**Product**
An electromagnet gripper: a round holding electromagnet for a robot arm. It is set on a flat steel part, switched on, carried with the part and switched off.

**Who needs it**
Steel-cutting and pressing shops that run their own robots and pay for their own repairs. A dead gripper stops the cell.

**Targets**
- Holding force 2,100 N cold and 1,800 N hot, on flat, clean mild steel 12 mm thick or more
- Payload 44 kg in a level lift, face down, at up to 0.8 m/s² sideways and 250 mm/s
- Payload 6.6 kg in any attitude, under 1.5 g on top of its weight
- Safety factor 2.5 on the level lift
- Parts are gripped over their centre of gravity
- 24 V DC, 12.1 W at 20 °C, continuous duty
- Body within Ø90 × 85 mm; rigid parts at its side within 65 mm of the axis
- Mass up to 3 kg
- IP65, in air up to 40 °C
- Lets go of parts from 1 kg up; the robot's driver can reverse the current briefly

**Must fit**
- Tool plate: Ø25 h7 spigot 2.5 mm high; central M10 screw, class 8.8, standing out 15 mm; Ø6 dowel at radius 25 mm, standing out 7 mm
- Wrist socket: M12, A-coded, 4 pins, supply on pins 1 and 3, 200 mm along the cable's route
- Existing contact shoes: one central M6 screw, reaching 10 mm into the working face

**Service**
- Swapped at the robot in 10 minutes with hand tools, cable on the same side as before
- Unharmed if unplugged under current

The tool supply stays on in an emergency stop, and nobody may stand under a load.

**Cost and making**
- 1,000 a year, at no more than 90 dollars each to make
- Made by a small turning and milling shop with a hand-assembly bench
- Its lathes have no face-grooving tools
- Soldering is done by hand and needs plain access

The designer's answer:

**What 44 kg and 6.6 kg ask of the face**

I count on 60% of the hot pull, for scale, roughness and plating: 0.6 × 1,800 = 1,080 N. Divided by the safety factor of 2.5 and by 9.81, that is 44 kg.

Sideways, only friction holds the part. With 0.15 for nickel on steel, 1,080 N gives 162 N of grip. Weight plus 1.5 g on 6.6 kg is 6.6 × 9.81 × 2.5, the same 162 N. In the level lift the part slides at 0.15 × (1,080 − 432) / 44 = 2.2 m/s², well above the 0.8 asked. A dead stop from 250 mm/s slides it 0.25² / (2 × 2.2) = 14 mm.

The mounting must take the most the magnet may give, not its rating. I estimate 2,850 N cold on a very clean part, still to be tested. With friction as high as 0.25, 712 N can act sideways at the face.

**A pot, sized by flux**

A centre pole inside a steel rim gives two faces in one plane and keeps the coil enclosed. Mild steel carries about 1.6 T before it takes much more current, so each face needs 2,100 × μ0 / 1.6² = 1,030 mm². A Ø39 pole gives 1,120 mm² after its screw hole and chamfer. A rim of Ø80 outside and Ø69 inside gives 974 mm² between its chamfers. At 2,100 N the flux is 1.66 mWb: 1.48 T in the pole face and 1.70 T in the rim face. The rim is short of area only at its chamfers; behind them it has 1,287 mm² and runs at 1.29 T.

Filling the whole Ø90 × 85 envelope would pull harder, but it scales the 2.4 kg mass to 2.4 × (90/80)² × (85/75) = 3.4 kg, over the limit. A flat magnet would be lighter, but halving the winding's length doubles the power for the same ampere-turns, to 24 W.

A permanent magnet with a release coil would hold through a power cut. It adds magnets to a 90-dollar product and must be cancelled at every release. Since the supply stays on in an emergency stop and nobody stands below, I choose plain energise-to-hold.

**Getting the ring groove without a grooving tool**

In a one-piece body the coil's room is a groove 15 mm wide and 63 deep. This shop would have to mill out 160 cm³ of steel with a long, slender cutter. Instead the pot is a plain bored cup and the pole a separate turned piece. Both are S235 bar, bought annealed to lower the residual pull.

The joint must not choke the flux. Shoulder and spigot together touch over about 1,220 mm², against 1,195 mm² in the pole. The 12 mm back plate offers π × 39 × 12 = 1,470 mm² round the pole's root.

The spigot is 25.045 ±0.0105 in a Ø25 H7 bore, so it is 0.014 to 0.056 tight. That band goes on the drawing, because an ordinary shaft tolerance would let the pole come loose. The press only holds the pole while pole and rim are ground in one pass and plated with nickel. Grinding them together matters: a 0.05 mm step at the pole would cost 1.48 / μ0 × 0.00005 = 59 ampere-turns, 5% of the coil.

**Holding on to the tool plate**

The plate's M10 screw goes into the pole, not the pot. It pulls the pole's shoulder on to the pot's floor and clamps the back plate between shoulder and tool plate, so the press carries none of the pull. The side force at 75 mm height needs 712 × 75 / 10.8 = 4,940 N of clamping to keep the back edge closed; 10.8 mm is (39² + 13²) / (4 × 39), for a seat of Ø78 outside and Ø26 inside. With the pull that makes 7.8 kN, and an 8.8 screw yields near 37 kN.

The spigot bore runs right through the back, and the pole leaves its last 3 mm free for the plate's spigot. The dowel takes the twist and fixes the cable's direction. At a mean radius near 26 mm the 712 N of friction can pass about 18 N m, which is 720 N at radius 25, or 25 MPa in the dowel. Its hole is blind, so the pot still holds liquid resin.

**A coil for 24 V and 12.1 W**

At a fixed voltage the wire's thickness sets the ampere-turns and the number of turns sets the power. Wire of 0.425 mm in 22 layers of 107 turns is 391 m long and has 47.5 Ω. It takes 0.51 A and 12.1 W and gives 1,190 ampere-turns. An even number of layers brings both ends out at the top.

At an estimated 96 °C in 40 °C air the resistance is 1.30 times as high, which leaves about 915 ampere-turns. The case then sheds 9.3 W over 0.029 m²; at 7 W/m²K it sits about 45 K above the air. Hence class 180 wire, class 155 resin and a cable rated for 105 °C.

The bobbin is moulded in PBT-GF30. At 1,000 a year one mould gives flanges, notches, terminal bosses and locating peg in one shot, where machining would repeat that work on every piece.

**Bringing the cable out at the side**

The tool plate covers the back, so the cable leaves through the rim. A socket in the rim would make the lead replaceable, but an M12 plug is 55 mm long. Sunk 8.5 mm into a socket, it would still end 86.5 mm from the axis, against 65 allowed. A gland ends at 55.8 mm.

The gland is M10 × 1. An M12 thread under the same 14 mm hexagon would leave 1 mm all round, too little for an O-ring. The M10 thread is only 5 mm long, so the coil passes it on the way in.

The two 0.5 mm² cores rise between coil and rim, through a notch in the upper flange, to two forked terminals that an iron reaches through the open face. A suppressor diode across them takes the coil's energy, about ½ × 2,354 × 1.66 mWb × 0.51 A = 1 J, when the plug is pulled. The lead is 250 mm long, with some 220 free between gland and plug. Gland, O-ring, terminals, diode, cable, plug and hot-surface sign are bought.

**Order of work, and what can be repaired**

The pole is pressed in, the faces are ground and the two pieces plated as one. The gland and the stripped lead follow. The coil is wound, wired and measured aside, then lowered over the pole with the cores through its notch and its peg in the floor. The cores are soldered, the insulation is tested, and epoxy is poured face up to 0.5 mm below the steel, so only steel touches the work. The sign is stuck on the rim, and the plug goes on last.

After the pour nothing inside can be repaired, and a torn lead scraps the magnet. I chose that for the sealing, the heat path and the price, but the buyers pay for their own repairs and a dead gripper stops the cell. Whether they will keep a spare magnet has still to be asked. The swap is one screw and one plug.

**Check against the brief**

- **Holding force:** to be tested. Cold, the estimate of 2,850 N at most is above the rating. Hot, the pull isn't shown yet: it must be worked out for 915 ampere-turns, with the steel and the gaps.
- **44 kg level lift:** to be tested. The factor of 2.5 rests on the rated hot pull.
- **6.6 kg in any attitude:** missed by 1% on paper. The grip just suffices with the face vertical, but falls short with it tipped about 9° downward, where the load also pulls on the face. The hot pull must therefore be proved to 1,830 N, not 1,800: 0.15 × 0.6 × 1,830 = 165 N, against 1.011 × 162 = 164 N needed. With so little to spare, the friction of 0.15 must be measured too. If either falls short, pole, rim and coil must grow within the size and mass still free.
- **Supply:** met, 24 V and 12.1 W.
- **Size:** met, Ø80 × 75 within Ø90 × 85, gland to 55.8 mm of the 65 allowed.
- **Mass:** met, 2.4 kg estimated against 3 kg.
- **IP65 and continuous duty at 40 °C:** to be tested. The case reaches about 85 °C, too hot to touch. So a hot-surface sign 25 mm wide sits on the rim between gland and face, upright when the face is down, and the instructions call for heat-proof gloves at the swap.
- **Release from 1 kg:** to be tested. Some 120 N may remain until the driver's reverse pulse.
- **Tool plate, wrist socket and M6 shoes:** met. The 2.5 mm spigot has 3 mm of bore and the 7 mm dowel 7.7 mm. The M10 screw enters 12 mm of a 15 mm thread, the shoe's screw 10 mm of 12. The 220 mm of free lead covers the 200 mm route.
- **Ten-minute swap and unplugging under current:** to be tested, the swap with the gloves on.
- **Cost:** not costed. Shop hours, bought parts, and the grinding, plating and moulding that a turning and milling shop must send out have to be added up against the 90 dollars before release. The bored cup with a separate pole, the moulded bobbin and the bought gland and plug serve it.

The main weakness remains that the part falls if the supply fails. A power cut stops the arm too, so the instructions make a buffer battery on the 24 V supply a condition of use. It keeps driver and magnet on until the part has been propped up or set down. An hour of that takes 0.51 Ah for the magnet; I ask for 2 Ah, which leaves room for the driver and for ageing. A torn lead defeats the battery, so the instructions also demand an interlocked fence that stops a thrown part.

The proof of 1,830 N and the measured friction still hold up the release. The model below has neither: it counts on 1,800 N and 0.15.

design.py (build123d, millimetres) builds the pieces and their assembly, and ends with product, the parts list, where each made piece names the folder of its shop programs. Its other words: bodies: what moves as one, the first standing still; joins: how the copies of a body hold; joints: a tree, each at 0 in the pose drawn; after: joints that move first; loose: taken away before the rest moves; cables: drawn only; order: each copy with the way it comes from, and how far; show: about six seconds of the product at work; stands: false if it is held, hung or bolted down; mounted: what a wall, door or bench holds; beside: lies by the product; prop: only held or worked on; hosted: borne by the machine named in part_of; part_of: the larger machine; in_place: wound, tied or threaded where it sits; carries: the load of its use; yearly: how many are made in a year; spec: the ratings, loads, sizes and flows of such a product; turn: leaves its place by turning; tools: tool points with their payload; tolerances: datums, sizes and fits that matter, by piece.

FILE: design.py
"""Round DC holding electromagnet 80 x 75, a robot's gripper for flat steel parts."""

import math

from build123d import *


# Pot: rim and back plate, a cup bored on the lathe. Pot and pole are of low-carbon bar, bought annealed to lower the residual pull
# With the pole pressed in, both faces are ground in one pass and the two are plated as one; each piece lists these steps
POT_D = 80
POT_H = 75
POT_CHAMFER = 1
RIM_BORE = 69
BACK = 12  # back plate, with more section at the pole's root than the pole has
CORNER_R = 0.4  # at the pot's floor and under the pole's shoulder
GROOVE_LEAD_IN = 0.3
DRILL_POINT = 140
MOUTH = 0.5  # countersink round the holes in face, floor and back
PILOT_D, PILOT_DEPTH = 25, 3  # H7 through the back plate; the pole leaves this much of it free for the tool plate's h7 spigot
DOWEL_D, DOWEL_R = 6, 25  # H7, under the port, for the tool plate's ISO 8734 dowel: it clocks the cable and keeps torque off the screw
DOWEL_REAMED, DOWEL_DRILLED, REAM_STOCK = 7.7, 8, 0.2  # blind, so that the pot holds the resin
PEG_HOLE_D, PEG_HOLE_DEPTH, PEG_R = 4, 3, 27  # in the floor, opposite the port: clocks the bobbin
PORT_Z = 22
PORT_TURN = 44
PORT_THREAD, PORT_PITCH = 10, 1  # EN 60423 M10 x 1 cable entry: four turns in the wall
SEAT_D, SEAT_DEPTH = 17, 0.7  # spot face on which the gland's hexagon stops all round, at 2.5 N m
POCKET_D, POCKET_DEPTH = 12.4, 0.8  # under the seat, 0.8 inside the hexagon's flats: squeezes the O-ring by a fifth and is filled to 82%

# Pole: pressed into the back plate up to its shoulder. The mounting screw goes into the pole, and so clamps the pot between that shoulder and the tool plate.
# Shoulder and spigot together give the flux as much section as the pole has
POLE_D = 39
SPIGOT_TIGHT, SPIGOT_BAND = 0.045, "js7"  # together s7, which the finishing pass holds; tight in every H7 bore
SPIGOT_LEAD_IN, SPIGOT_LEAD_ANGLE = 1, 20
FACE_THREAD, FACE_PITCH = 6, 1  # ISO 261 M6; it would take a pole shoe
FACE_TAPPED, FACE_DRILLED = 12, 16
MOUNT_THREAD, MOUNT_PITCH = 10, 1.5  # ISO 261 M10, for the screw of the robot's tool plate
MOUNT_TAPPED, MOUNT_DRILLED = 15, 20

# Bobbin
BOBBIN_L = 54  # leaves room above it for the terminals
BOBBIN_BORE = POLE_D + 0.5  # at its waist, still free when the winding has drawn it in
BORE_DRAFT = 0.5  # from the waist to each end
BORE_LEAD_IN = 0.4
TUBE_D = 42.5
FLANGE_D = RIM_BORE - 1.2
FLANGE_T, FLANGE_DRAFT = 1.5, 1  # at the tube, thinning outward
ROOT_FILLET = 0.4  # between tube and flange
NOTCHES, NOTCH_W, NOTCH_FILLET = 3, 8, 1.5  # resin and air pass all; the one at the port is the cores' channel
NOTCH_R = 31.8  # from the axis to a notch's floor: the flange still covers the whole winding
SLOT_W, SLOT_TURN = 1.5, 32  # bring the winding's ends up through the flange, so far to each side of the port
PEG_D, PEG_L = PEG_HOLE_D - 0.2, 2.5
BOSS_D, BOSS_H, BOSS_DRAFT = 4.5, 2, 2  # carry the terminals; the peg has the same draft

# Winding, laid on the bobbin from the upper flange down and back: 22 layers of 107 turns, 391 m, 47.5 ohm; it takes 0.51 A and 12.1 W
VOLTS = 24  # direct current, continuous duty
WIRE_D, WIRE_PITCH = 0.425, 0.47  # bare, and as laid with its enamel
LAYERS = 22  # an even number brings both ends to the upper flange
WRAP_T = 0.2  # three turns of tape

# Potting: black epoxy, poured with the face up
RESIN_BELOW = 0.5  # only steel touches the work

# Forked solder terminals on the upper flange, where an iron reaches them through the open face; 2.5 of resin covers them
TERMINAL_R, TERMINAL_TURN = 28.5, 18  # to each side of the port
POST_D, POST_H = 2.4, 4
SHANK_D, SHANK_L = 1.5, 2.5  # over the crests of its knurl
SHANK_HOLE_D, SHANK_HOLE_BAND = SHANK_D - 0.1, [-0.05, 0.05]  # as moulded in the bobbin's bosses: the crests cut into it
FORK_W, FORK_Z = 0.9, 1.6  # the slot, and the middle of its round floor
WIRE_Z, CORE_Z = 0.6, 3  # where the winding's end and the core are soldered to the post

# Suppressor across the terminals, JEDEC DO-15: takes the coil's energy, about 1 J, wherever the circuit opens
DIODE_D, DIODE_L, DIODE_LEAD = 3.3, 6.6, 0.8

# Cable gland M10 x 1, measured along its axis from the underside of the body's hexagon
GLAND_AF = 14
GLAND_HEX = 3
GLAND_H = 16.5
GLAND_THREAD_L = 5  # short entry thread, through the whole wall and clear of the coil
NECK_THREAD, NECK_PITCH = 12, 1.5  # for the dome nut
GLAND_NECK_TOP = 11.5
GLAND_BORE = 7
GLAND_CHAMFER = 0.6
NUT_Z = 7
NUT_HEX_Z, NUT_HEX = 8.5, 3.5
DOME_D, DOME_R = 13.2, 3
SEAL_D, SEAL_Z = 9, 5.5
SEAL_TOP = GLAND_H - 0.5  # just inside the nut's mouth
BODY_TURN, NUT_TURN = 40, 30  # where the hexagons stand when tight
ORING_BORE, ORING_CORD = PORT_THREAD, 1  # metric nitrile ring

# Hot-surface sign, a triangle stuck on the rim between gland and face: the case reaches some 85 C
SIGN_W, SIGN_T = 25, 0.2
SIGN_Z = 38  # its tip, which points up when the face is down

# Cable, 2 x 0.5 mm2, PVC for 105 C
CABLE_D = 5.5
CABLE_OUT, CABLE_DROOP = 16, 10  # beyond the dome nut it sinks by so many degrees over this length
LOOP_R = 25  # from there the lead, 250 long in all, curves round to its plug
SHEATH_IN = 1.5  # the sheath ends this far inside the gland's seat, in the resin
CORE_D = 1.6  # 0.5 mm2 with its insulation
CORE_X = 1  # each core lies this far beside the cable's axis
CORE_R = 32.8  # from the magnet's axis to where the cores rise between coil and rim

# Plug M12, A-coded, IEC 61076-2-101, for the tool socket on the robot's wrist; measured from the front of its ring
PLUG_Y = 55
PLUG_THREAD, PLUG_PITCH, PLUG_REACH = 12, 1, 8.5
PLUG_D, PLUG_L = 19, 55
RING_D, RING_L, RING_RIBS = 20, 14, 24
CUP_D, CUP_BORE, CUP_Z, CUP_FLOOR = 10, 8.7, 0.4, 9  # round the pins
KEY_W, KEY_H = 0.7, 0.5
PLUG_PINS, PIN_D, PIN_CIRCLE, PIN_Z = 4, 1, 5.5, 1.5
GRIP_D, GRIP_L, GRIP_RIBS = 17.4, 10, 12  # the nut that clamps the sheath
RIB, PLUG_PLAY, PLUG_CHAMFER = 0.7, 0.1, 0.4
ENTRY_D, ENTRY_L = 6.5, 12

# The work: a steel blank, thick enough not to saturate
BLANK_D, BLANK_T, BLANK_CHAMFER = POT_D, 12, 0.5
BLANK_Y, APPROACH = 115, 30

# Ratings, on thick, flat, clean steel that is gripped over its centre of gravity. Sideways only friction holds the work, so the payload depends on the attitude:
#   44 kg as a level lift only: face down, at up to 0.8 m/s2 sideways and 250 mm/s, from which a dead stop slides it 14 mm and doesn't drop it
#   6.6 kg in any attitude and at the arm's full speed: it is to stay put under 1.5 g on top of its weight, as in an emergency stop, but is 1% short on paper until 1830 N hot and the friction are proved
PULL, HOT_PULL = 2100, 1800  # newtons, rated cold and hot
BREAKAWAY = 2850  # newtons, the most that it gives: cold, across 0.03 of plating and roughness
DERATING, SAFETY = 0.6, 2.5  # of the hot pull
FRICTION, MOST_FRICTION = 0.15, 0.25  # nickel on steel: counted on, and the most that the mounting can meet
GRAVITY = 9.81
PAYLOAD_KG = round(DERATING * HOT_PULL / SAFETY / GRAVITY)
ANY_ATTITUDE_KG = round(FRICTION * PAYLOAD_KG, 1)

POLE_L = POT_H - BACK
SPIGOT_D, SPIGOT_L = PILOT_D + SPIGOT_TIGHT, BACK - PILOT_DEPTH
SPIGOT_TIP = SPIGOT_D - 2 * SPIGOT_LEAD_IN * math.tan(math.radians(SPIGOT_LEAD_ANGLE))
WINDING_D = TUBE_D + 2 * LAYERS * WIRE_PITCH
TURNS = LAYERS * (int((BOBBIN_L - 2 * FLANGE_T) / WIRE_PITCH) - 1)
WIRE_METRES = TURNS * math.pi * (TUBE_D + WINDING_D) / 2000
WIRE_SECTION = math.pi * WIRE_D**2 / 4
OHMS = 0.01724 * WIRE_METRES / WIRE_SECTION
WATTS = round(VOLTS**2 / OHMS, 1)
WINDING_TOP = BACK + BOBBIN_L - FLANGE_T
WRAP_D = WINDING_D + 2 * WRAP_T
TERMINAL_Z = BACK + BOBBIN_L + BOSS_H
SIDES = (1, -1)  # the winding's start lies at +x, its finish at -x
SLOT_R = {1: TUBE_D / 2 + ROOT_FILLET, -1: WINDING_D / 2 - SLOT_W}  # from the axis to the end of each one's slot
ON_BASE = (Align.CENTER, Align.CENTER, Align.MIN)
UP, INWARD = (0, 0, 1), (0, 1, 0)
PORT = Plane(origin=(0, SEAT_DEPTH - POT_D / 2, PORT_Z), x_dir=(1, 0, 0), z_dir=(0, -1, 0))  # the gland's seat
PORT_DEPTH = POT_D / 2 - SEAT_DEPTH - CORE_R  # from the seat to well inside the pot
PLUG = Plane(origin=(-PLUG_L / 2, PLUG_Y, RING_D / 2), x_dir=(0, 1, 0), z_dir=(1, 0, 0))


def round_coil(r, angle, z):
    """The point at radius r and height z that lies so many degrees round from the port."""
    return Vector(0, -r, z).rotate(Axis.Z, angle)


TERMINALS = {side: round_coil(TERMINAL_R, side * TERMINAL_TURN, TERMINAL_Z) for side in SIDES}
SUPPRESSOR = Pos(0, TERMINALS[1].Y, TERMINAL_Z + FORK_Z)


def flange_face(d):
    """How far a flange's inner face lies from its end of the bobbin, at diameter d."""
    return FLANGE_T - (d - TUBE_D) / 2 * math.tan(math.radians(FLANGE_DRAFT))


def point_length(d):
    """The height of the cone that a drill leaves."""
    return d / 2 / math.tan(math.radians(DRILL_POINT / 2))


def blind_hole(d, depth, drill, drilled):
    """A countersunk hole, from z = 0 downward: drilled, then tapped or reamed to d for that depth."""
    with BuildPart() as hole:
        with BuildSketch(Plane.XZ):
            Polygon((0, 0), (0, -drilled - point_length(drill)), (drill / 2, -drilled), (drill / 2, -depth), (d / 2, -depth), (d / 2, -MOUTH), (d / 2 + MOUTH, 0), align=None)
        revolve(axis=Axis.Z)
    return hole.part


def coil_room(top):
    """The pot's inside, up to the height top."""
    with BuildPart() as room:
        with BuildSketch(Plane.XY.offset(BACK)):
            Circle(RIM_BORE / 2)
        extrude(amount=top - BACK)
        fillet(room.edges().group_by(Axis.Z)[0], CORNER_R)
    return room.part


def make_pot():
    room = coil_room(POT_H)
    dowel_hole = blind_hole(DOWEL_D, DOWEL_REAMED, DOWEL_D - REAM_STOCK, DOWEL_DRILLED)
    with BuildPart() as pot:
        Cylinder(POT_D / 2, POT_H, align=ON_BASE)
        chamfer(pot.edges().filter_by(GeomType.CIRCLE), POT_CHAMFER)
        add(room, mode=Mode.SUBTRACT)
        chamfer(pot.edges().group_by(Axis.Z)[-1].sort_by(SortBy.RADIUS)[0], GROOVE_LEAD_IN)
        Hole(PILOT_D / 2)
        chamfer(pot.edges(Select.LAST).filter_by(GeomType.CIRCLE), MOUTH)
        with Locations((0, -DOWEL_R, 0)):
            add(dowel_hole, rotation=(180, 0, 0), mode=Mode.SUBTRACT)
        with BuildSketch(Plane.YZ):  # hole for the bobbin's peg
            floor = BACK - PEG_HOLE_DEPTH
            Polygon((PEG_R, BACK), (PEG_R, floor - point_length(PEG_HOLE_D)), (PEG_R + PEG_HOLE_D / 2, floor), (PEG_R + PEG_HOLE_D / 2, BACK), align=None)
        revolve(axis=Axis((0, PEG_R, 0), UP), mode=Mode.SUBTRACT)
        with BuildSketch(PORT):
            Circle(SEAT_D / 2)
        extrude(amount=2 * SEAT_DEPTH, mode=Mode.SUBTRACT)
        with Locations(PORT):
            CounterBoreHole(PORT_THREAD / 2, POCKET_D / 2, POCKET_DEPTH, depth=PORT_DEPTH)
    return pot.part


def pole_body():
    """The pole without its holes; z = 0 is its shoulder."""
    with BuildPart() as body:
        with BuildSketch(Plane.XZ) as section:
            Polygon((0, -SPIGOT_L), (SPIGOT_TIP / 2, -SPIGOT_L), (SPIGOT_D / 2, SPIGOT_LEAD_IN - SPIGOT_L), (SPIGOT_D / 2, 0), (POLE_D / 2, 0), (POLE_D / 2, POLE_L), (0, POLE_L), align=None)
            fillet(section.vertices().sort_by_distance((SPIGOT_D / 2, 0))[0], CORNER_R)
            chamfer(section.vertices().group_by(Axis.X)[-1], GROOVE_LEAD_IN)
        revolve(axis=Axis.Z)
    return body.part


def make_pole():
    body = pole_body()
    face_hole = blind_hole(FACE_THREAD, FACE_TAPPED, FACE_THREAD - FACE_PITCH, FACE_DRILLED)
    mount_hole = blind_hole(MOUNT_THREAD, MOUNT_TAPPED, MOUNT_THREAD - MOUNT_PITCH, MOUNT_DRILLED)
    with BuildPart() as pole:
        add(body)
        with Locations((0, 0, POLE_L)):
            add(face_hole, mode=Mode.SUBTRACT)
        with Locations((0, 0, -SPIGOT_L)):
            add(mount_hole, rotation=(180, 0, 0), mode=Mode.SUBTRACT)
    return pole.part


def between_flanges(inner, outer, root=0):
    """A ring that fills the bobbin from flange to flange between two diameters, its inner corners rounded by root."""
    low, high = flange_face(inner), flange_face(outer)
    with BuildPart() as ring:
        with BuildSketch(Plane.XZ) as section:
            Polygon((inner / 2, low), (outer / 2, high), (outer / 2, BOBBIN_L - high), (inner / 2, BOBBIN_L - low), align=None)
            if root:
                fillet(section.vertices().group_by(Axis.X)[0], root)
        revolve(axis=Axis.Z)
    return ring.part


def make_bobbin():
    waist, rim = BOBBIN_BORE / 2, FLANGE_D / 2
    mouth = waist + BOBBIN_L / 2 * math.tan(math.radians(BORE_DRAFT))
    room = between_flanges(TUBE_D, RIM_BORE, ROOT_FILLET)
    with BuildPart() as bobbin:
        with BuildSketch(Plane.XZ):
            Polygon((waist, BOBBIN_L / 2), (mouth, BORE_LEAD_IN), (mouth + BORE_LEAD_IN, 0), (rim, 0), (rim, BOBBIN_L / 2), align=None)
        revolve(axis=Axis.Z)
        mirror(about=Plane.XY.offset(BOBBIN_L / 2))
        add(room, mode=Mode.SUBTRACT)
        with BuildSketch():  # notches through both flanges
            with PolarLocations(rim, NOTCHES, start_angle=-90):
                RectangleRounded(2 * (rim - NOTCH_R), NOTCH_W, NOTCH_FILLET)
        extrude(amount=BOBBIN_L, mode=Mode.SUBTRACT)
        with BuildSketch(Plane.XY.offset(BOBBIN_L)):  # lead slots in the upper flange
            for side in SIDES:
                with Locations(round_coil(rim, side * SLOT_TURN, 0)):
                    SlotOverall(2 * (rim - SLOT_R[side]), SLOT_W, rotation=side * SLOT_TURN - 90)
        extrude(amount=-2 * FLANGE_T, mode=Mode.SUBTRACT)
        with BuildSketch(Plane.XY.offset(BOBBIN_L)):  # terminal bosses
            with Locations(*[(at.X, at.Y) for at in TERMINALS.values()]):
                Circle(BOSS_D / 2)
        extrude(amount=BOSS_H, taper=BOSS_DRAFT)
        with Locations(*[(at.X, at.Y, BOBBIN_L + BOSS_H) for at in TERMINALS.values()]):
            Hole(SHANK_HOLE_D / 2, SHANK_L)
        with BuildSketch():  # peg under the lower flange
            with Locations((0, PEG_R)):
                Circle(PEG_D / 2)
        extrude(amount=-PEG_L, taper=BOSS_DRAFT)
        chamfer(bobbin.edges().group_by(Axis.Z)[0], MOUTH)
    return bobbin.part


def make_winding():
    return between_flanges(TUBE_D, WINDING_D, ROOT_FILLET)


def make_coil_wrap():
    return between_flanges(WINDING_D, WRAP_D)


def make_terminal():
    with BuildPart() as terminal:
        Cylinder(POST_D / 2, POST_H, align=ON_BASE)
        with BuildSketch():
            Circle(SHANK_D / 2)
        extrude(amount=-SHANK_L)
        chamfer(terminal.edges().group_by(Axis.Z)[0], SHANK_D / 5)
        with BuildSketch(Plane.YZ):  # the fork
            SlotCenterPoint((0, POST_H), (0, FORK_Z), FORK_W)
        extrude(amount=POST_D, both=True, mode=Mode.SUBTRACT)
    return terminal.part


def make_suppressor():
    with BuildPart() as diode:
        Cylinder(DIODE_D / 2, DIODE_L, rotation=(0, 90, 0))
        Cylinder(DIODE_LEAD / 2, 2 * (TERMINALS[1].X + POST_D), rotation=(0, 90, 0))
    return diode.part


def along_port(x, *outs):
    return [(PORT.from_local_coords((x, 0, out)), INWARD) for out in outs]


def up_to_terminal(foot, side, z, d):
    """A lead that rises from foot, bends over by three diameters and runs level to its terminal, which it meets z above the boss."""
    end, bend = TERMINALS[side] + Vector(0, 0, z), 3 * d
    corner = Vector(foot.X, foot.Y, end.Z)
    heading = (end - corner).normalized()
    return [(foot, UP), (corner - Vector(0, 0, bend), UP), (corner + heading * bend, heading), (end, heading)]


def core_way(side):
    """A core from the sheath's end, straight up beside the coil and through the flange's notch to its terminal: points, each with its direction."""
    bend = 3 * CORE_D
    return along_port(side * CORE_X, -SHEATH_IN, bend - PORT_DEPTH) + up_to_terminal(Vector(side * CORE_X, -CORE_R, PORT_Z + bend), side, CORE_Z, CORE_D)


def wire_way(side):
    """An end of the winding, up through its slot to its terminal."""
    return up_to_terminal(round_coil(SLOT_R[side] + SLOT_W / 2, side * SLOT_TURN, WINDING_TOP), side, WIRE_Z, WIRE_D)


def lead_room(way, d):
    """The room that a lead takes up in the resin."""
    with BuildPart() as room:
        with BuildLine() as path:
            for (start, heading), (end, ending) in zip(way, way[1:]):
                if heading == ending:
                    Line(start, end)
                else:
                    TangentArc(start, end, tangent=heading)
        with BuildSketch(Plane(origin=way[0][0], z_dir=way[0][1])):
            Circle(d / 2)
        sweep(path=path.wire())
    return room.part


def make_potting():
    room = coil_room(POT_H - RESIN_BELOW)
    coil = [Pos(Z=BACK) * piece for piece in (pole_body(), make_bobbin(), between_flanges(TUBE_D, WRAP_D, ROOT_FILLET))]
    suppressor = SUPPRESSOR * make_suppressor()
    leads = [lead_room(way(side), d) for side in SIDES for way, d in ((core_way, CORE_D), (wire_way, WIRE_PITCH))]
    with BuildPart() as potting:
        add(room)
        for d, out in ((PORT_THREAD, -GLAND_THREAD_L), (GLAND_BORE, SEAL_Z)):  # it runs into the port, and up the gland to its seal
            with BuildSketch(PORT.offset(out)):
                Circle(d / 2)
            extrude(amount=-out - PORT_DEPTH)
        with Locations(PORT.offset(SEAL_Z)):  # the sheath's end, which it anchors
            Hole(CABLE_D / 2, SEAL_Z + SHEATH_IN)
        with Locations(*TERMINALS.values()):  # the terminals, their forks full of solder
            Cylinder(POST_D / 2, POST_H, align=ON_BASE, mode=Mode.SUBTRACT)
            Hole(SHANK_D / 2, SHANK_L)
        for buried in (*coil, suppressor, *leads):
            add(buried, mode=Mode.SUBTRACT)
    return potting.part


def hexagon(z, height):
    """A spanner hexagon of the gland, its corners chamfered on the outer side."""
    corner = GLAND_AF / 2 / math.cos(math.radians(30))
    with BuildPart() as flats:
        with Locations((0, 0, z)):
            Cylinder(corner, height, align=ON_BASE)
        chamfer(flats.edges().group_by(Axis.Z)[-1], GLAND_CHAMFER)
        with BuildSketch(Plane.XY.offset(z)):
            RegularPolygon(GLAND_AF / 2, 6, major_radius=False)
        extrude(amount=height, mode=Mode.INTERSECT)
    return flats.part


def make_gland_body():
    flats = hexagon(0, GLAND_HEX)
    with BuildPart() as body:
        Cylinder(NECK_THREAD / 2, GLAND_NECK_TOP, align=ON_BASE)
        with BuildSketch():  # entry thread
            Circle(PORT_THREAD / 2)
        extrude(amount=-GLAND_THREAD_L)
        levels = body.edges().group_by(Axis.Z)
        chamfer(levels[0] + levels[-1], GLAND_CHAMFER)
        add(flats)
        with Locations((0, 0, GLAND_NECK_TOP)):
            CounterBoreHole(GLAND_BORE / 2, SEAL_D / 2, GLAND_NECK_TOP - SEAL_Z)
    return body.part


def make_gland_seal():
    with BuildPart() as seal:  # as the nut's cone squeezes it on to the sheath
        with BuildSketch(Plane.XZ):
            Polygon((CABLE_D / 2, SEAL_Z), (SEAL_D / 2, SEAL_Z), (SEAL_D / 2, GLAND_H - DOME_R), (GLAND_BORE / 2, SEAL_TOP), (CABLE_D / 2, SEAL_TOP), align=None)
        revolve(axis=Axis.Z)
    return seal.part


def make_gland_nut():
    flats = hexagon(NUT_HEX_Z, NUT_HEX)
    with BuildPart() as nut:
        with Locations((0, 0, NUT_Z)):
            Cylinder(DOME_D / 2, GLAND_H - NUT_Z, align=ON_BASE)
        fillet(nut.edges().group_by(Axis.Z)[-1], DOME_R)
        add(flats)
        with BuildSketch(Plane.XZ):  # thread, the cone that squeezes the seal, and the mouth
            Polygon((0, NUT_Z), (NECK_THREAD / 2, NUT_Z), (NECK_THREAD / 2, NUT_HEX_Z + NUT_HEX), (SEAL_D / 2, GLAND_H - DOME_R),
                    (GLAND_BORE / 2, SEAL_TOP), (GLAND_BORE / 2, GLAND_H), (0, GLAND_H), align=None)
        revolve(axis=Axis.Z, mode=Mode.SUBTRACT)
    return nut.part


def make_gland_o_ring():
    with BuildPart() as ring:
        Torus((ORING_BORE + ORING_CORD) / 2, ORING_CORD / 2)
    return ring.part


def make_warning_sign():
    base = SIGN_Z + SIGN_W * math.sin(math.radians(60))
    with BuildPart() as sign:
        Cylinder(POT_D / 2 + SIGN_T, POT_H, align=ON_BASE)
        Hole(POT_D / 2)
        with BuildSketch(Plane.XZ):
            Polygon((0, SIGN_Z), (SIGN_W / 2, base), (-SIGN_W / 2, base), align=None)
        extrude(amount=POT_D, mode=Mode.INTERSECT)
    return sign.part


def make_plug_body():
    with BuildPart() as body:
        with BuildSketch(Plane.XY.offset(CUP_Z)):  # the cup, on which the ring turns
            Circle(CUP_D / 2)
        extrude(amount=RING_L)
        with BuildSketch(Plane.XY.offset(RING_L + PLUG_PLAY)):
            Circle(PLUG_D / 2)
        extrude(amount=PLUG_L - GRIP_L - RING_L - PLUG_PLAY)
        with BuildSketch(Plane.XY.offset(PLUG_L - GRIP_L)):
            Circle(GRIP_D / 2)
            with PolarLocations(GRIP_D / 2, GRIP_RIBS):
                Circle(RIB, mode=Mode.SUBTRACT)
        extrude(amount=GRIP_L)
        with Locations((0, 0, PLUG_L)):
            Hole(ENTRY_D / 2, ENTRY_L)
        with BuildSketch():  # the cup's bore, with its key
            Circle(CUP_BORE / 2)
            with Locations((0, CUP_BORE / 2)):
                Rectangle(KEY_W, 2 * KEY_H, mode=Mode.SUBTRACT)
        extrude(amount=CUP_FLOOR, mode=Mode.SUBTRACT)
        with BuildSketch():
            with PolarLocations(PIN_CIRCLE / 2, PLUG_PINS, start_angle=45):
                Circle(PIN_D / 2)
        extrude(amount=RING_L, mode=Mode.SUBTRACT)
    return body.part


def make_plug_ring():
    with BuildPart() as ring:
        Cylinder(PLUG_THREAD / 2, RING_L, align=ON_BASE)
        chamfer(ring.edges().group_by(Axis.Z)[0], PLUG_CHAMFER)
        with BuildSketch(Plane.XY.offset(PLUG_REACH)):
            Circle(RING_D / 2)
            with PolarLocations(RING_D / 2, RING_RIBS, start_angle=180 / RING_RIBS):
                Rectangle(RIB, RIB, mode=Mode.SUBTRACT)
        extrude(amount=RING_L - PLUG_REACH)
        Hole(CUP_D / 2 + PLUG_PLAY)
    return ring.part


def make_plug_pins():
    with BuildPart() as pins:
        with BuildSketch(Plane.XY.offset(PIN_Z)):
            with PolarLocations(PIN_CIRCLE / 2, PLUG_PINS, start_angle=45):
                Circle(PIN_D / 2)
        extrude(amount=RING_L - PIN_Z)
        chamfer(pins.edges().group_by(Axis.Z)[0], PIN_D / 5)
    return pins.part


def make_steel_blank():
    with BuildPart() as blank:
        Cylinder(BLANK_D / 2, BLANK_T, align=ON_BASE)
        chamfer(blank.edges().filter_by(GeomType.CIRCLE), BLANK_CHAMFER)
    return blank.part


if __name__ == "__main__":
    magnet = Rot(Z=PORT_TURN)
    port, floor, plug = magnet * PORT.location, magnet * Pos(Z=BACK), PLUG.location
    terminal = make_terminal()
    assembly = Compound(children=[
        magnet * make_pot(),  # Pot-1
        floor * make_pole(),  # Pole-1
        floor * make_bobbin(),  # Bobbin-1
        floor * make_winding(),  # Winding-1
        floor * make_coil_wrap(),  # Coil wrap-1
        *[magnet * Pos(at) * terminal for at in TERMINALS.values()],  # Terminal
        magnet * SUPPRESSOR * make_suppressor(),  # Suppressor-1
        magnet * make_potting(),  # Potting-1
        port * Pos(Z=-POCKET_DEPTH / 2) * make_gland_o_ring(),  # Gland O-ring-1
        port * Rot(Z=BODY_TURN) * make_gland_body(),  # Gland body-1
        port * make_gland_seal(),  # Gland seal-1
        port * Rot(Z=NUT_TURN) * make_gland_nut(),  # Gland nut-1
        magnet * make_warning_sign(),  # Warning sign-1
        plug * make_plug_body(),  # Plug body-1
        plug * make_plug_ring(),  # Plug ring-1
        plug * make_plug_pins(),  # Plug pins-1
        Pos(Y=BLANK_Y) * make_steel_blank(),  # Steel blank-1
    ])


def as_it_stands(point):
    return Vector(point).rotate(Axis.Z, PORT_TURN)


def standing(way):
    return [(as_it_stands(point), as_it_stands(heading)) for point, heading in way]


def lead_way():
    """The sheath, from its end in the resin out through the gland, down to the floor and round into the plug."""
    chord, sinking = (PORT.z_dir.rotate(Axis.X, angle) for angle in (CABLE_DROOP / 2, CABLE_DROOP))
    way = standing([*[(point, PORT.z_dir) for point, _ in along_port(0, -SHEATH_IN, GLAND_H)], (PORT.offset(GLAND_H).origin + chord * CABLE_OUT, sinking)])
    start, sweep_round, steps = way[-1][0], 180 - PORT_TURN, 3
    centre = start + as_it_stands((LOOP_R, 0, 0))
    for k in range(1, steps + 1):
        turn, sunk = k / steps * sweep_round, k / steps * (start.Z - CABLE_D / 2)
        way.append((centre + (start - centre).rotate(Axis.Z, turn) - Vector(0, 0, sunk), as_it_stands(sinking if k < steps else PORT.z_dir).rotate(Axis.Z, turn)))
    side = way[-1][0].X
    return [*way, (Vector(side, PLUG_Y - LOOP_R, CABLE_D / 2), Vector(0, 1, 0)), (Vector(side - LOOP_R, PLUG_Y, CABLE_D / 2), -PLUG.z_dir),
            *[(PLUG.offset(z).origin, -PLUG.z_dir) for z in (PLUG_L + CABLE_D, PLUG_L - ENTRY_L)]]


def listed(vector):
    return [round(v, 3) for v in vector]


def cable(d, finish, way):
    return {"d": d, "finish": finish, "through": [["magnet", listed(point), listed(heading)] for point, heading in way]}


def thread(male, d, pitch, start, end):
    return {"male": male, "d": d, "pitch": pitch, "from": [0, 0, start], "to": [0, 0, end]}


GLAND = "brass cable gland M10 x 1, short thread, cable 3 to 6.5 mm, IP68"
CABLE_PLUG = "circular cable plug M12 A, 4 pins, straight, 250 V, 4 A"
OUT, ACROSS = listed(as_it_stands(PORT.z_dir)), (1, 0, 0)
FACE = [0, 0, POT_H]
CLEAR = POT_H + APPROACH

product = {
    "name": "Round holding electromagnet 80 x 75, 24 V DC",
    "yearly": 1000,
    "part_of": "industrial robot's handling tool",
    "pieces": {
        "Pot": {"folder": "pot", "material": "mild steel S235", "finish": "nickel"},
        "Pole": {"folder": "pole", "material": "mild steel S235", "finish": "nickel"},
        "Bobbin": {"folder": "bobbin", "material": "PBT-GF30", "finish": "white plastic"},
        # Wire, tape and resin are bought as stock, and take their shape here: wound or poured
        "Winding": {"bought": f"enamelled copper wire {WIRE_D}, class 180, {WIRE_METRES:.0f} m, wound as a coil of {TURNS} turns, {VOLTS} V {WATTS} W",
                    "material": "copper", "finish": "copper", "grams": round(8.96 * WIRE_SECTION * WIRE_METRES)},
        "Coil wrap": {"bought": "polyester insulating tape 51 x 0.06, class 130", "material": "PET", "finish": "yellow plastic", "grams": 3},
        "Terminal": {"bought": f"forked solder terminal {POST_D} x {POST_H}, knurled press-in shank {SHANK_D}, tinned", "material": "brass", "finish": "tin", "grams": 0.15},
        "Suppressor": {"bought": "bidirectional TVS diode P6KE39CA, 33 V stand-off, DO-15", "material": "epoxy resin", "finish": "black plastic", "grams": 0.4},
        "Potting": {"bought": "black epoxy potting resin, alumina filled, class 155", "material": "epoxy resin", "finish": "black plastic", "grams": 85},
        "Gland O-ring": {"bought": f"ORING {ORING_BORE}x{ORING_CORD}", "material": "rubber NBR", "finish": "black rubber"},
        "Gland body": {"bought": GLAND, "material": "brass", "finish": "nickel-plated", "grams": 10,
                       "threads": [thread(True, PORT_THREAD, PORT_PITCH, 0, -GLAND_THREAD_L), thread(True, NECK_THREAD, NECK_PITCH, GLAND_HEX, GLAND_NECK_TOP)]},
        "Gland seal": {"bought": GLAND, "material": "rubber NBR", "finish": "black rubber", "grams": 0.5},
        "Gland nut": {"bought": GLAND, "material": "brass", "finish": "nickel-plated", "grams": 4,
                      "threads": [thread(False, NECK_THREAD, NECK_PITCH, NUT_Z, NUT_HEX_Z + NUT_HEX)]},
        "Warning sign": {"bought": f"hot-surface warning sign ISO 7010-W017, triangle {SIGN_W}, self-adhesive polyester for 120 C",
                         "material": "PET", "finish": "yellow plastic", "grams": 0.1},
        "Plug body": {"bought": CABLE_PLUG, "material": "pa66", "finish": "black plastic", "grams": 8.9},
        "Plug ring": {"bought": CABLE_PLUG, "material": "brass, nickel plated", "finish": "nickel", "grams": 13.5,
                      "threads": [thread(True, PLUG_THREAD, PLUG_PITCH, 0, PLUG_REACH)], "hosted": True},  # it screws into the robot's socket
        "Plug pins": {"bought": CABLE_PLUG, "material": "brass, gold plated", "finish": "gold", "grams": 0.41},
        "Steel blank": {"bought": f"mild steel blank {BLANK_D} x {BLANK_T}", "material": "mild steel S235", "finish": "blackened steel", "prop": True},
    },
    # Only the press holds the pole while it is ground and plated with the pot, and the terminals while they are wired and soldered
    "tolerances": {"Pole": {"features": [{"at": [SPIGOT_D / 2, 0, -SPIGOT_L / 2], "size": SPIGOT_BAND}]},
                   "Bobbin": {"features": [{"at": listed(at - Vector(0, 0, BACK + SHANK_L / 2)), "size": SHANK_HOLE_BAND} for at in TERMINALS.values()]}},
    "bodies": {"magnet": ["Pot-1"], "work": ["Steel blank-1"]},
    "joins": [
        ["Pole-1", "Pot-1", "press"], ["Plug pins-1", "Plug body-1", "press"],
        ["Winding-1", "Bobbin-1", "linked"], ["Coil wrap-1", "Winding-1", "glue"],
        *[join for k in (1, 2) for join in ([f"Terminal-{k}", "Bobbin-1", "press"], ["Suppressor-1", f"Terminal-{k}", "solder"])],
        ["Potting-1", "Pot-1", "glue"], ["Potting-1", "Pole-1", "glue"], ["Potting-1", "Bobbin-1", "glue"], ["Potting-1", "Coil wrap-1", "glue"],
        ["Potting-1", "Gland body-1", "glue"],  # the resin also locks the gland's thread
        ["Warning sign-1", "Pot-1", "glue"],
    ],
    "joints": [{"name": "work", "type": "turn-slide", "on": "magnet", "moves": "work", "at": [0, BLANK_Y / 2, 0], "axis": UP,
                "range": {"slide": [0, CLEAR], "turn": [0, 180]}, "after": {"work.slide": CLEAR}, "loose": True}],
    "beside": ["Steel blank-1"],
    # Supply: one rail, 24 V DC, 0.51 A cold, from the robot's cabinet through a 1 A fuse and a reversing magnet driver to the tool socket on the wrist.
    # The coil is the only load: pin 1, brown core, terminal 1, first layer, last layer, terminal 2, blue core, pin 3. Either polarity holds.
    # In the plug the cores end in crimped ferrules. The suppressor lies across the terminals, so a pulled plug or a broken lead sees some 45 V and no more.
    # To let go, the driver gives a short reverse pulse: the residual pull, some 120 N, would keep light work on the face.
    # An emergency stop halts the arm and leaves this rail on, since the work falls without current.
    # A buffer battery of 2 Ah, which the instructions demand, carries the rail through a power cut.
    "cables": [
        cable(CABLE_D, "black rubber", lead_way()),
        *[cable(CORE_D, colour, standing(core_way(side))) for side, colour in zip(SIDES, ("brown plastic", "blue plastic"))],
        *[cable(WIRE_D, "copper", standing(wire_way(side))) for side in SIDES],
    ],
    "order": [
        {"put": ["Pot-1"]},
        {"put": ["Pole-1"], "from": UP, "travel": POT_H},
        *[{"put": [copy], "from": OUT, "travel": GLAND_H} for copy in ("Gland O-ring-1", "Gland body-1", "Gland seal-1", "Gland nut-1")],
        # The lead is pushed in through the gland, where a curved guide held in the empty pot turns its cores up the wall, and the nut is tightened on it.
        # The coil is finished and tested aside, its ends soldered to the terminals, with no cable on it.
        {"group": "coil", "steps": [
            {"put": ["Bobbin-1"]},
            {"put": ["Terminal-1", "Terminal-2"], "from": UP, "travel": POST_H},
            {"put": ["Winding-1"], "in_place": "wound"},
            {"put": ["Coil wrap-1"], "in_place": "wound"},
            {"put": ["Suppressor-1"], "from": UP, "travel": POST_H},
        ]},
        # One arm holds the cores taut above the rim; the other lowers the coil, its notch over them, on to its peg. They are then cut to length and soldered in plain view.
        {"put": ["@coil"], "from": UP, "travel": POT_H},
        {"put": ["Potting-1"], "in_place": "poured"},
        {"put": ["Warning sign-1"], "from": OUT, "travel": GLAND_H},
        {"put": ["Plug body-1", "Plug ring-1", "Plug pins-1"], "from": UP, "travel": RING_D},
        {"put": ["Steel blank-1"], "from": UP, "travel": BLANK_T},
    ],
    "show": [
        {"move": {"work.slide": CLEAR}, "seconds": 0.8},
        {"move": {"work.turn": 180}, "seconds": 1},
        {"move": {"work.slide": POT_H + 2}, "seconds": 0.7},
        {"move": {"work.slide": POT_H}, "seconds": 0.1},  # current on: the blank snaps across pole and rim
        {"move": {"work.slide": POT_H}, "seconds": 1.5},  # held
        {"move": {"work.slide": CLEAR}, "seconds": 0.6},  # reverse pulse: it comes away
        {"move": {"work.turn": 0}, "seconds": 0.8},
        {"move": {"work.slide": 0}, "seconds": 0.7},
    ],
    # The payload is that of the level lift; tilted or at full speed it is 6.6 kg, the sideways load under "carries".
    "tools": [{"on": "Pot-1", "at": FACE, "payload_kg": PAYLOAD_KG}],
    # It can stand on its back, but works on a tool plate, whose spigot and dowel locate the pot.
    "stands": False,
    "mounted": ["Pot-1"],
    "carries": [{"on": ["Pot-1", "Pole-1"], "newtons": PULL, "way": UP},
                {"on": ["Pot-1", "Pole-1"], "newtons": round(SAFETY * GRAVITY * ANY_ATTITUDE_KG), "way": ACROSS}],
    "spec": {"grams": 2400, "size": [None, None, POT_H], "volts": VOLTS, "watts": WATTS, "ip": 65, "mates": [["Pole-1", f"M{MOUNT_THREAD}"]],
             "loads": [{"on": copy, "newtons": newtons, "way": way, "at": FACE} for copy in ("Pot-1", "Pole-1")
                       for newtons, way in ((BREAKAWAY, UP), (round(MOST_FRICTION * BREAKAWAY), ACROSS))]},
}
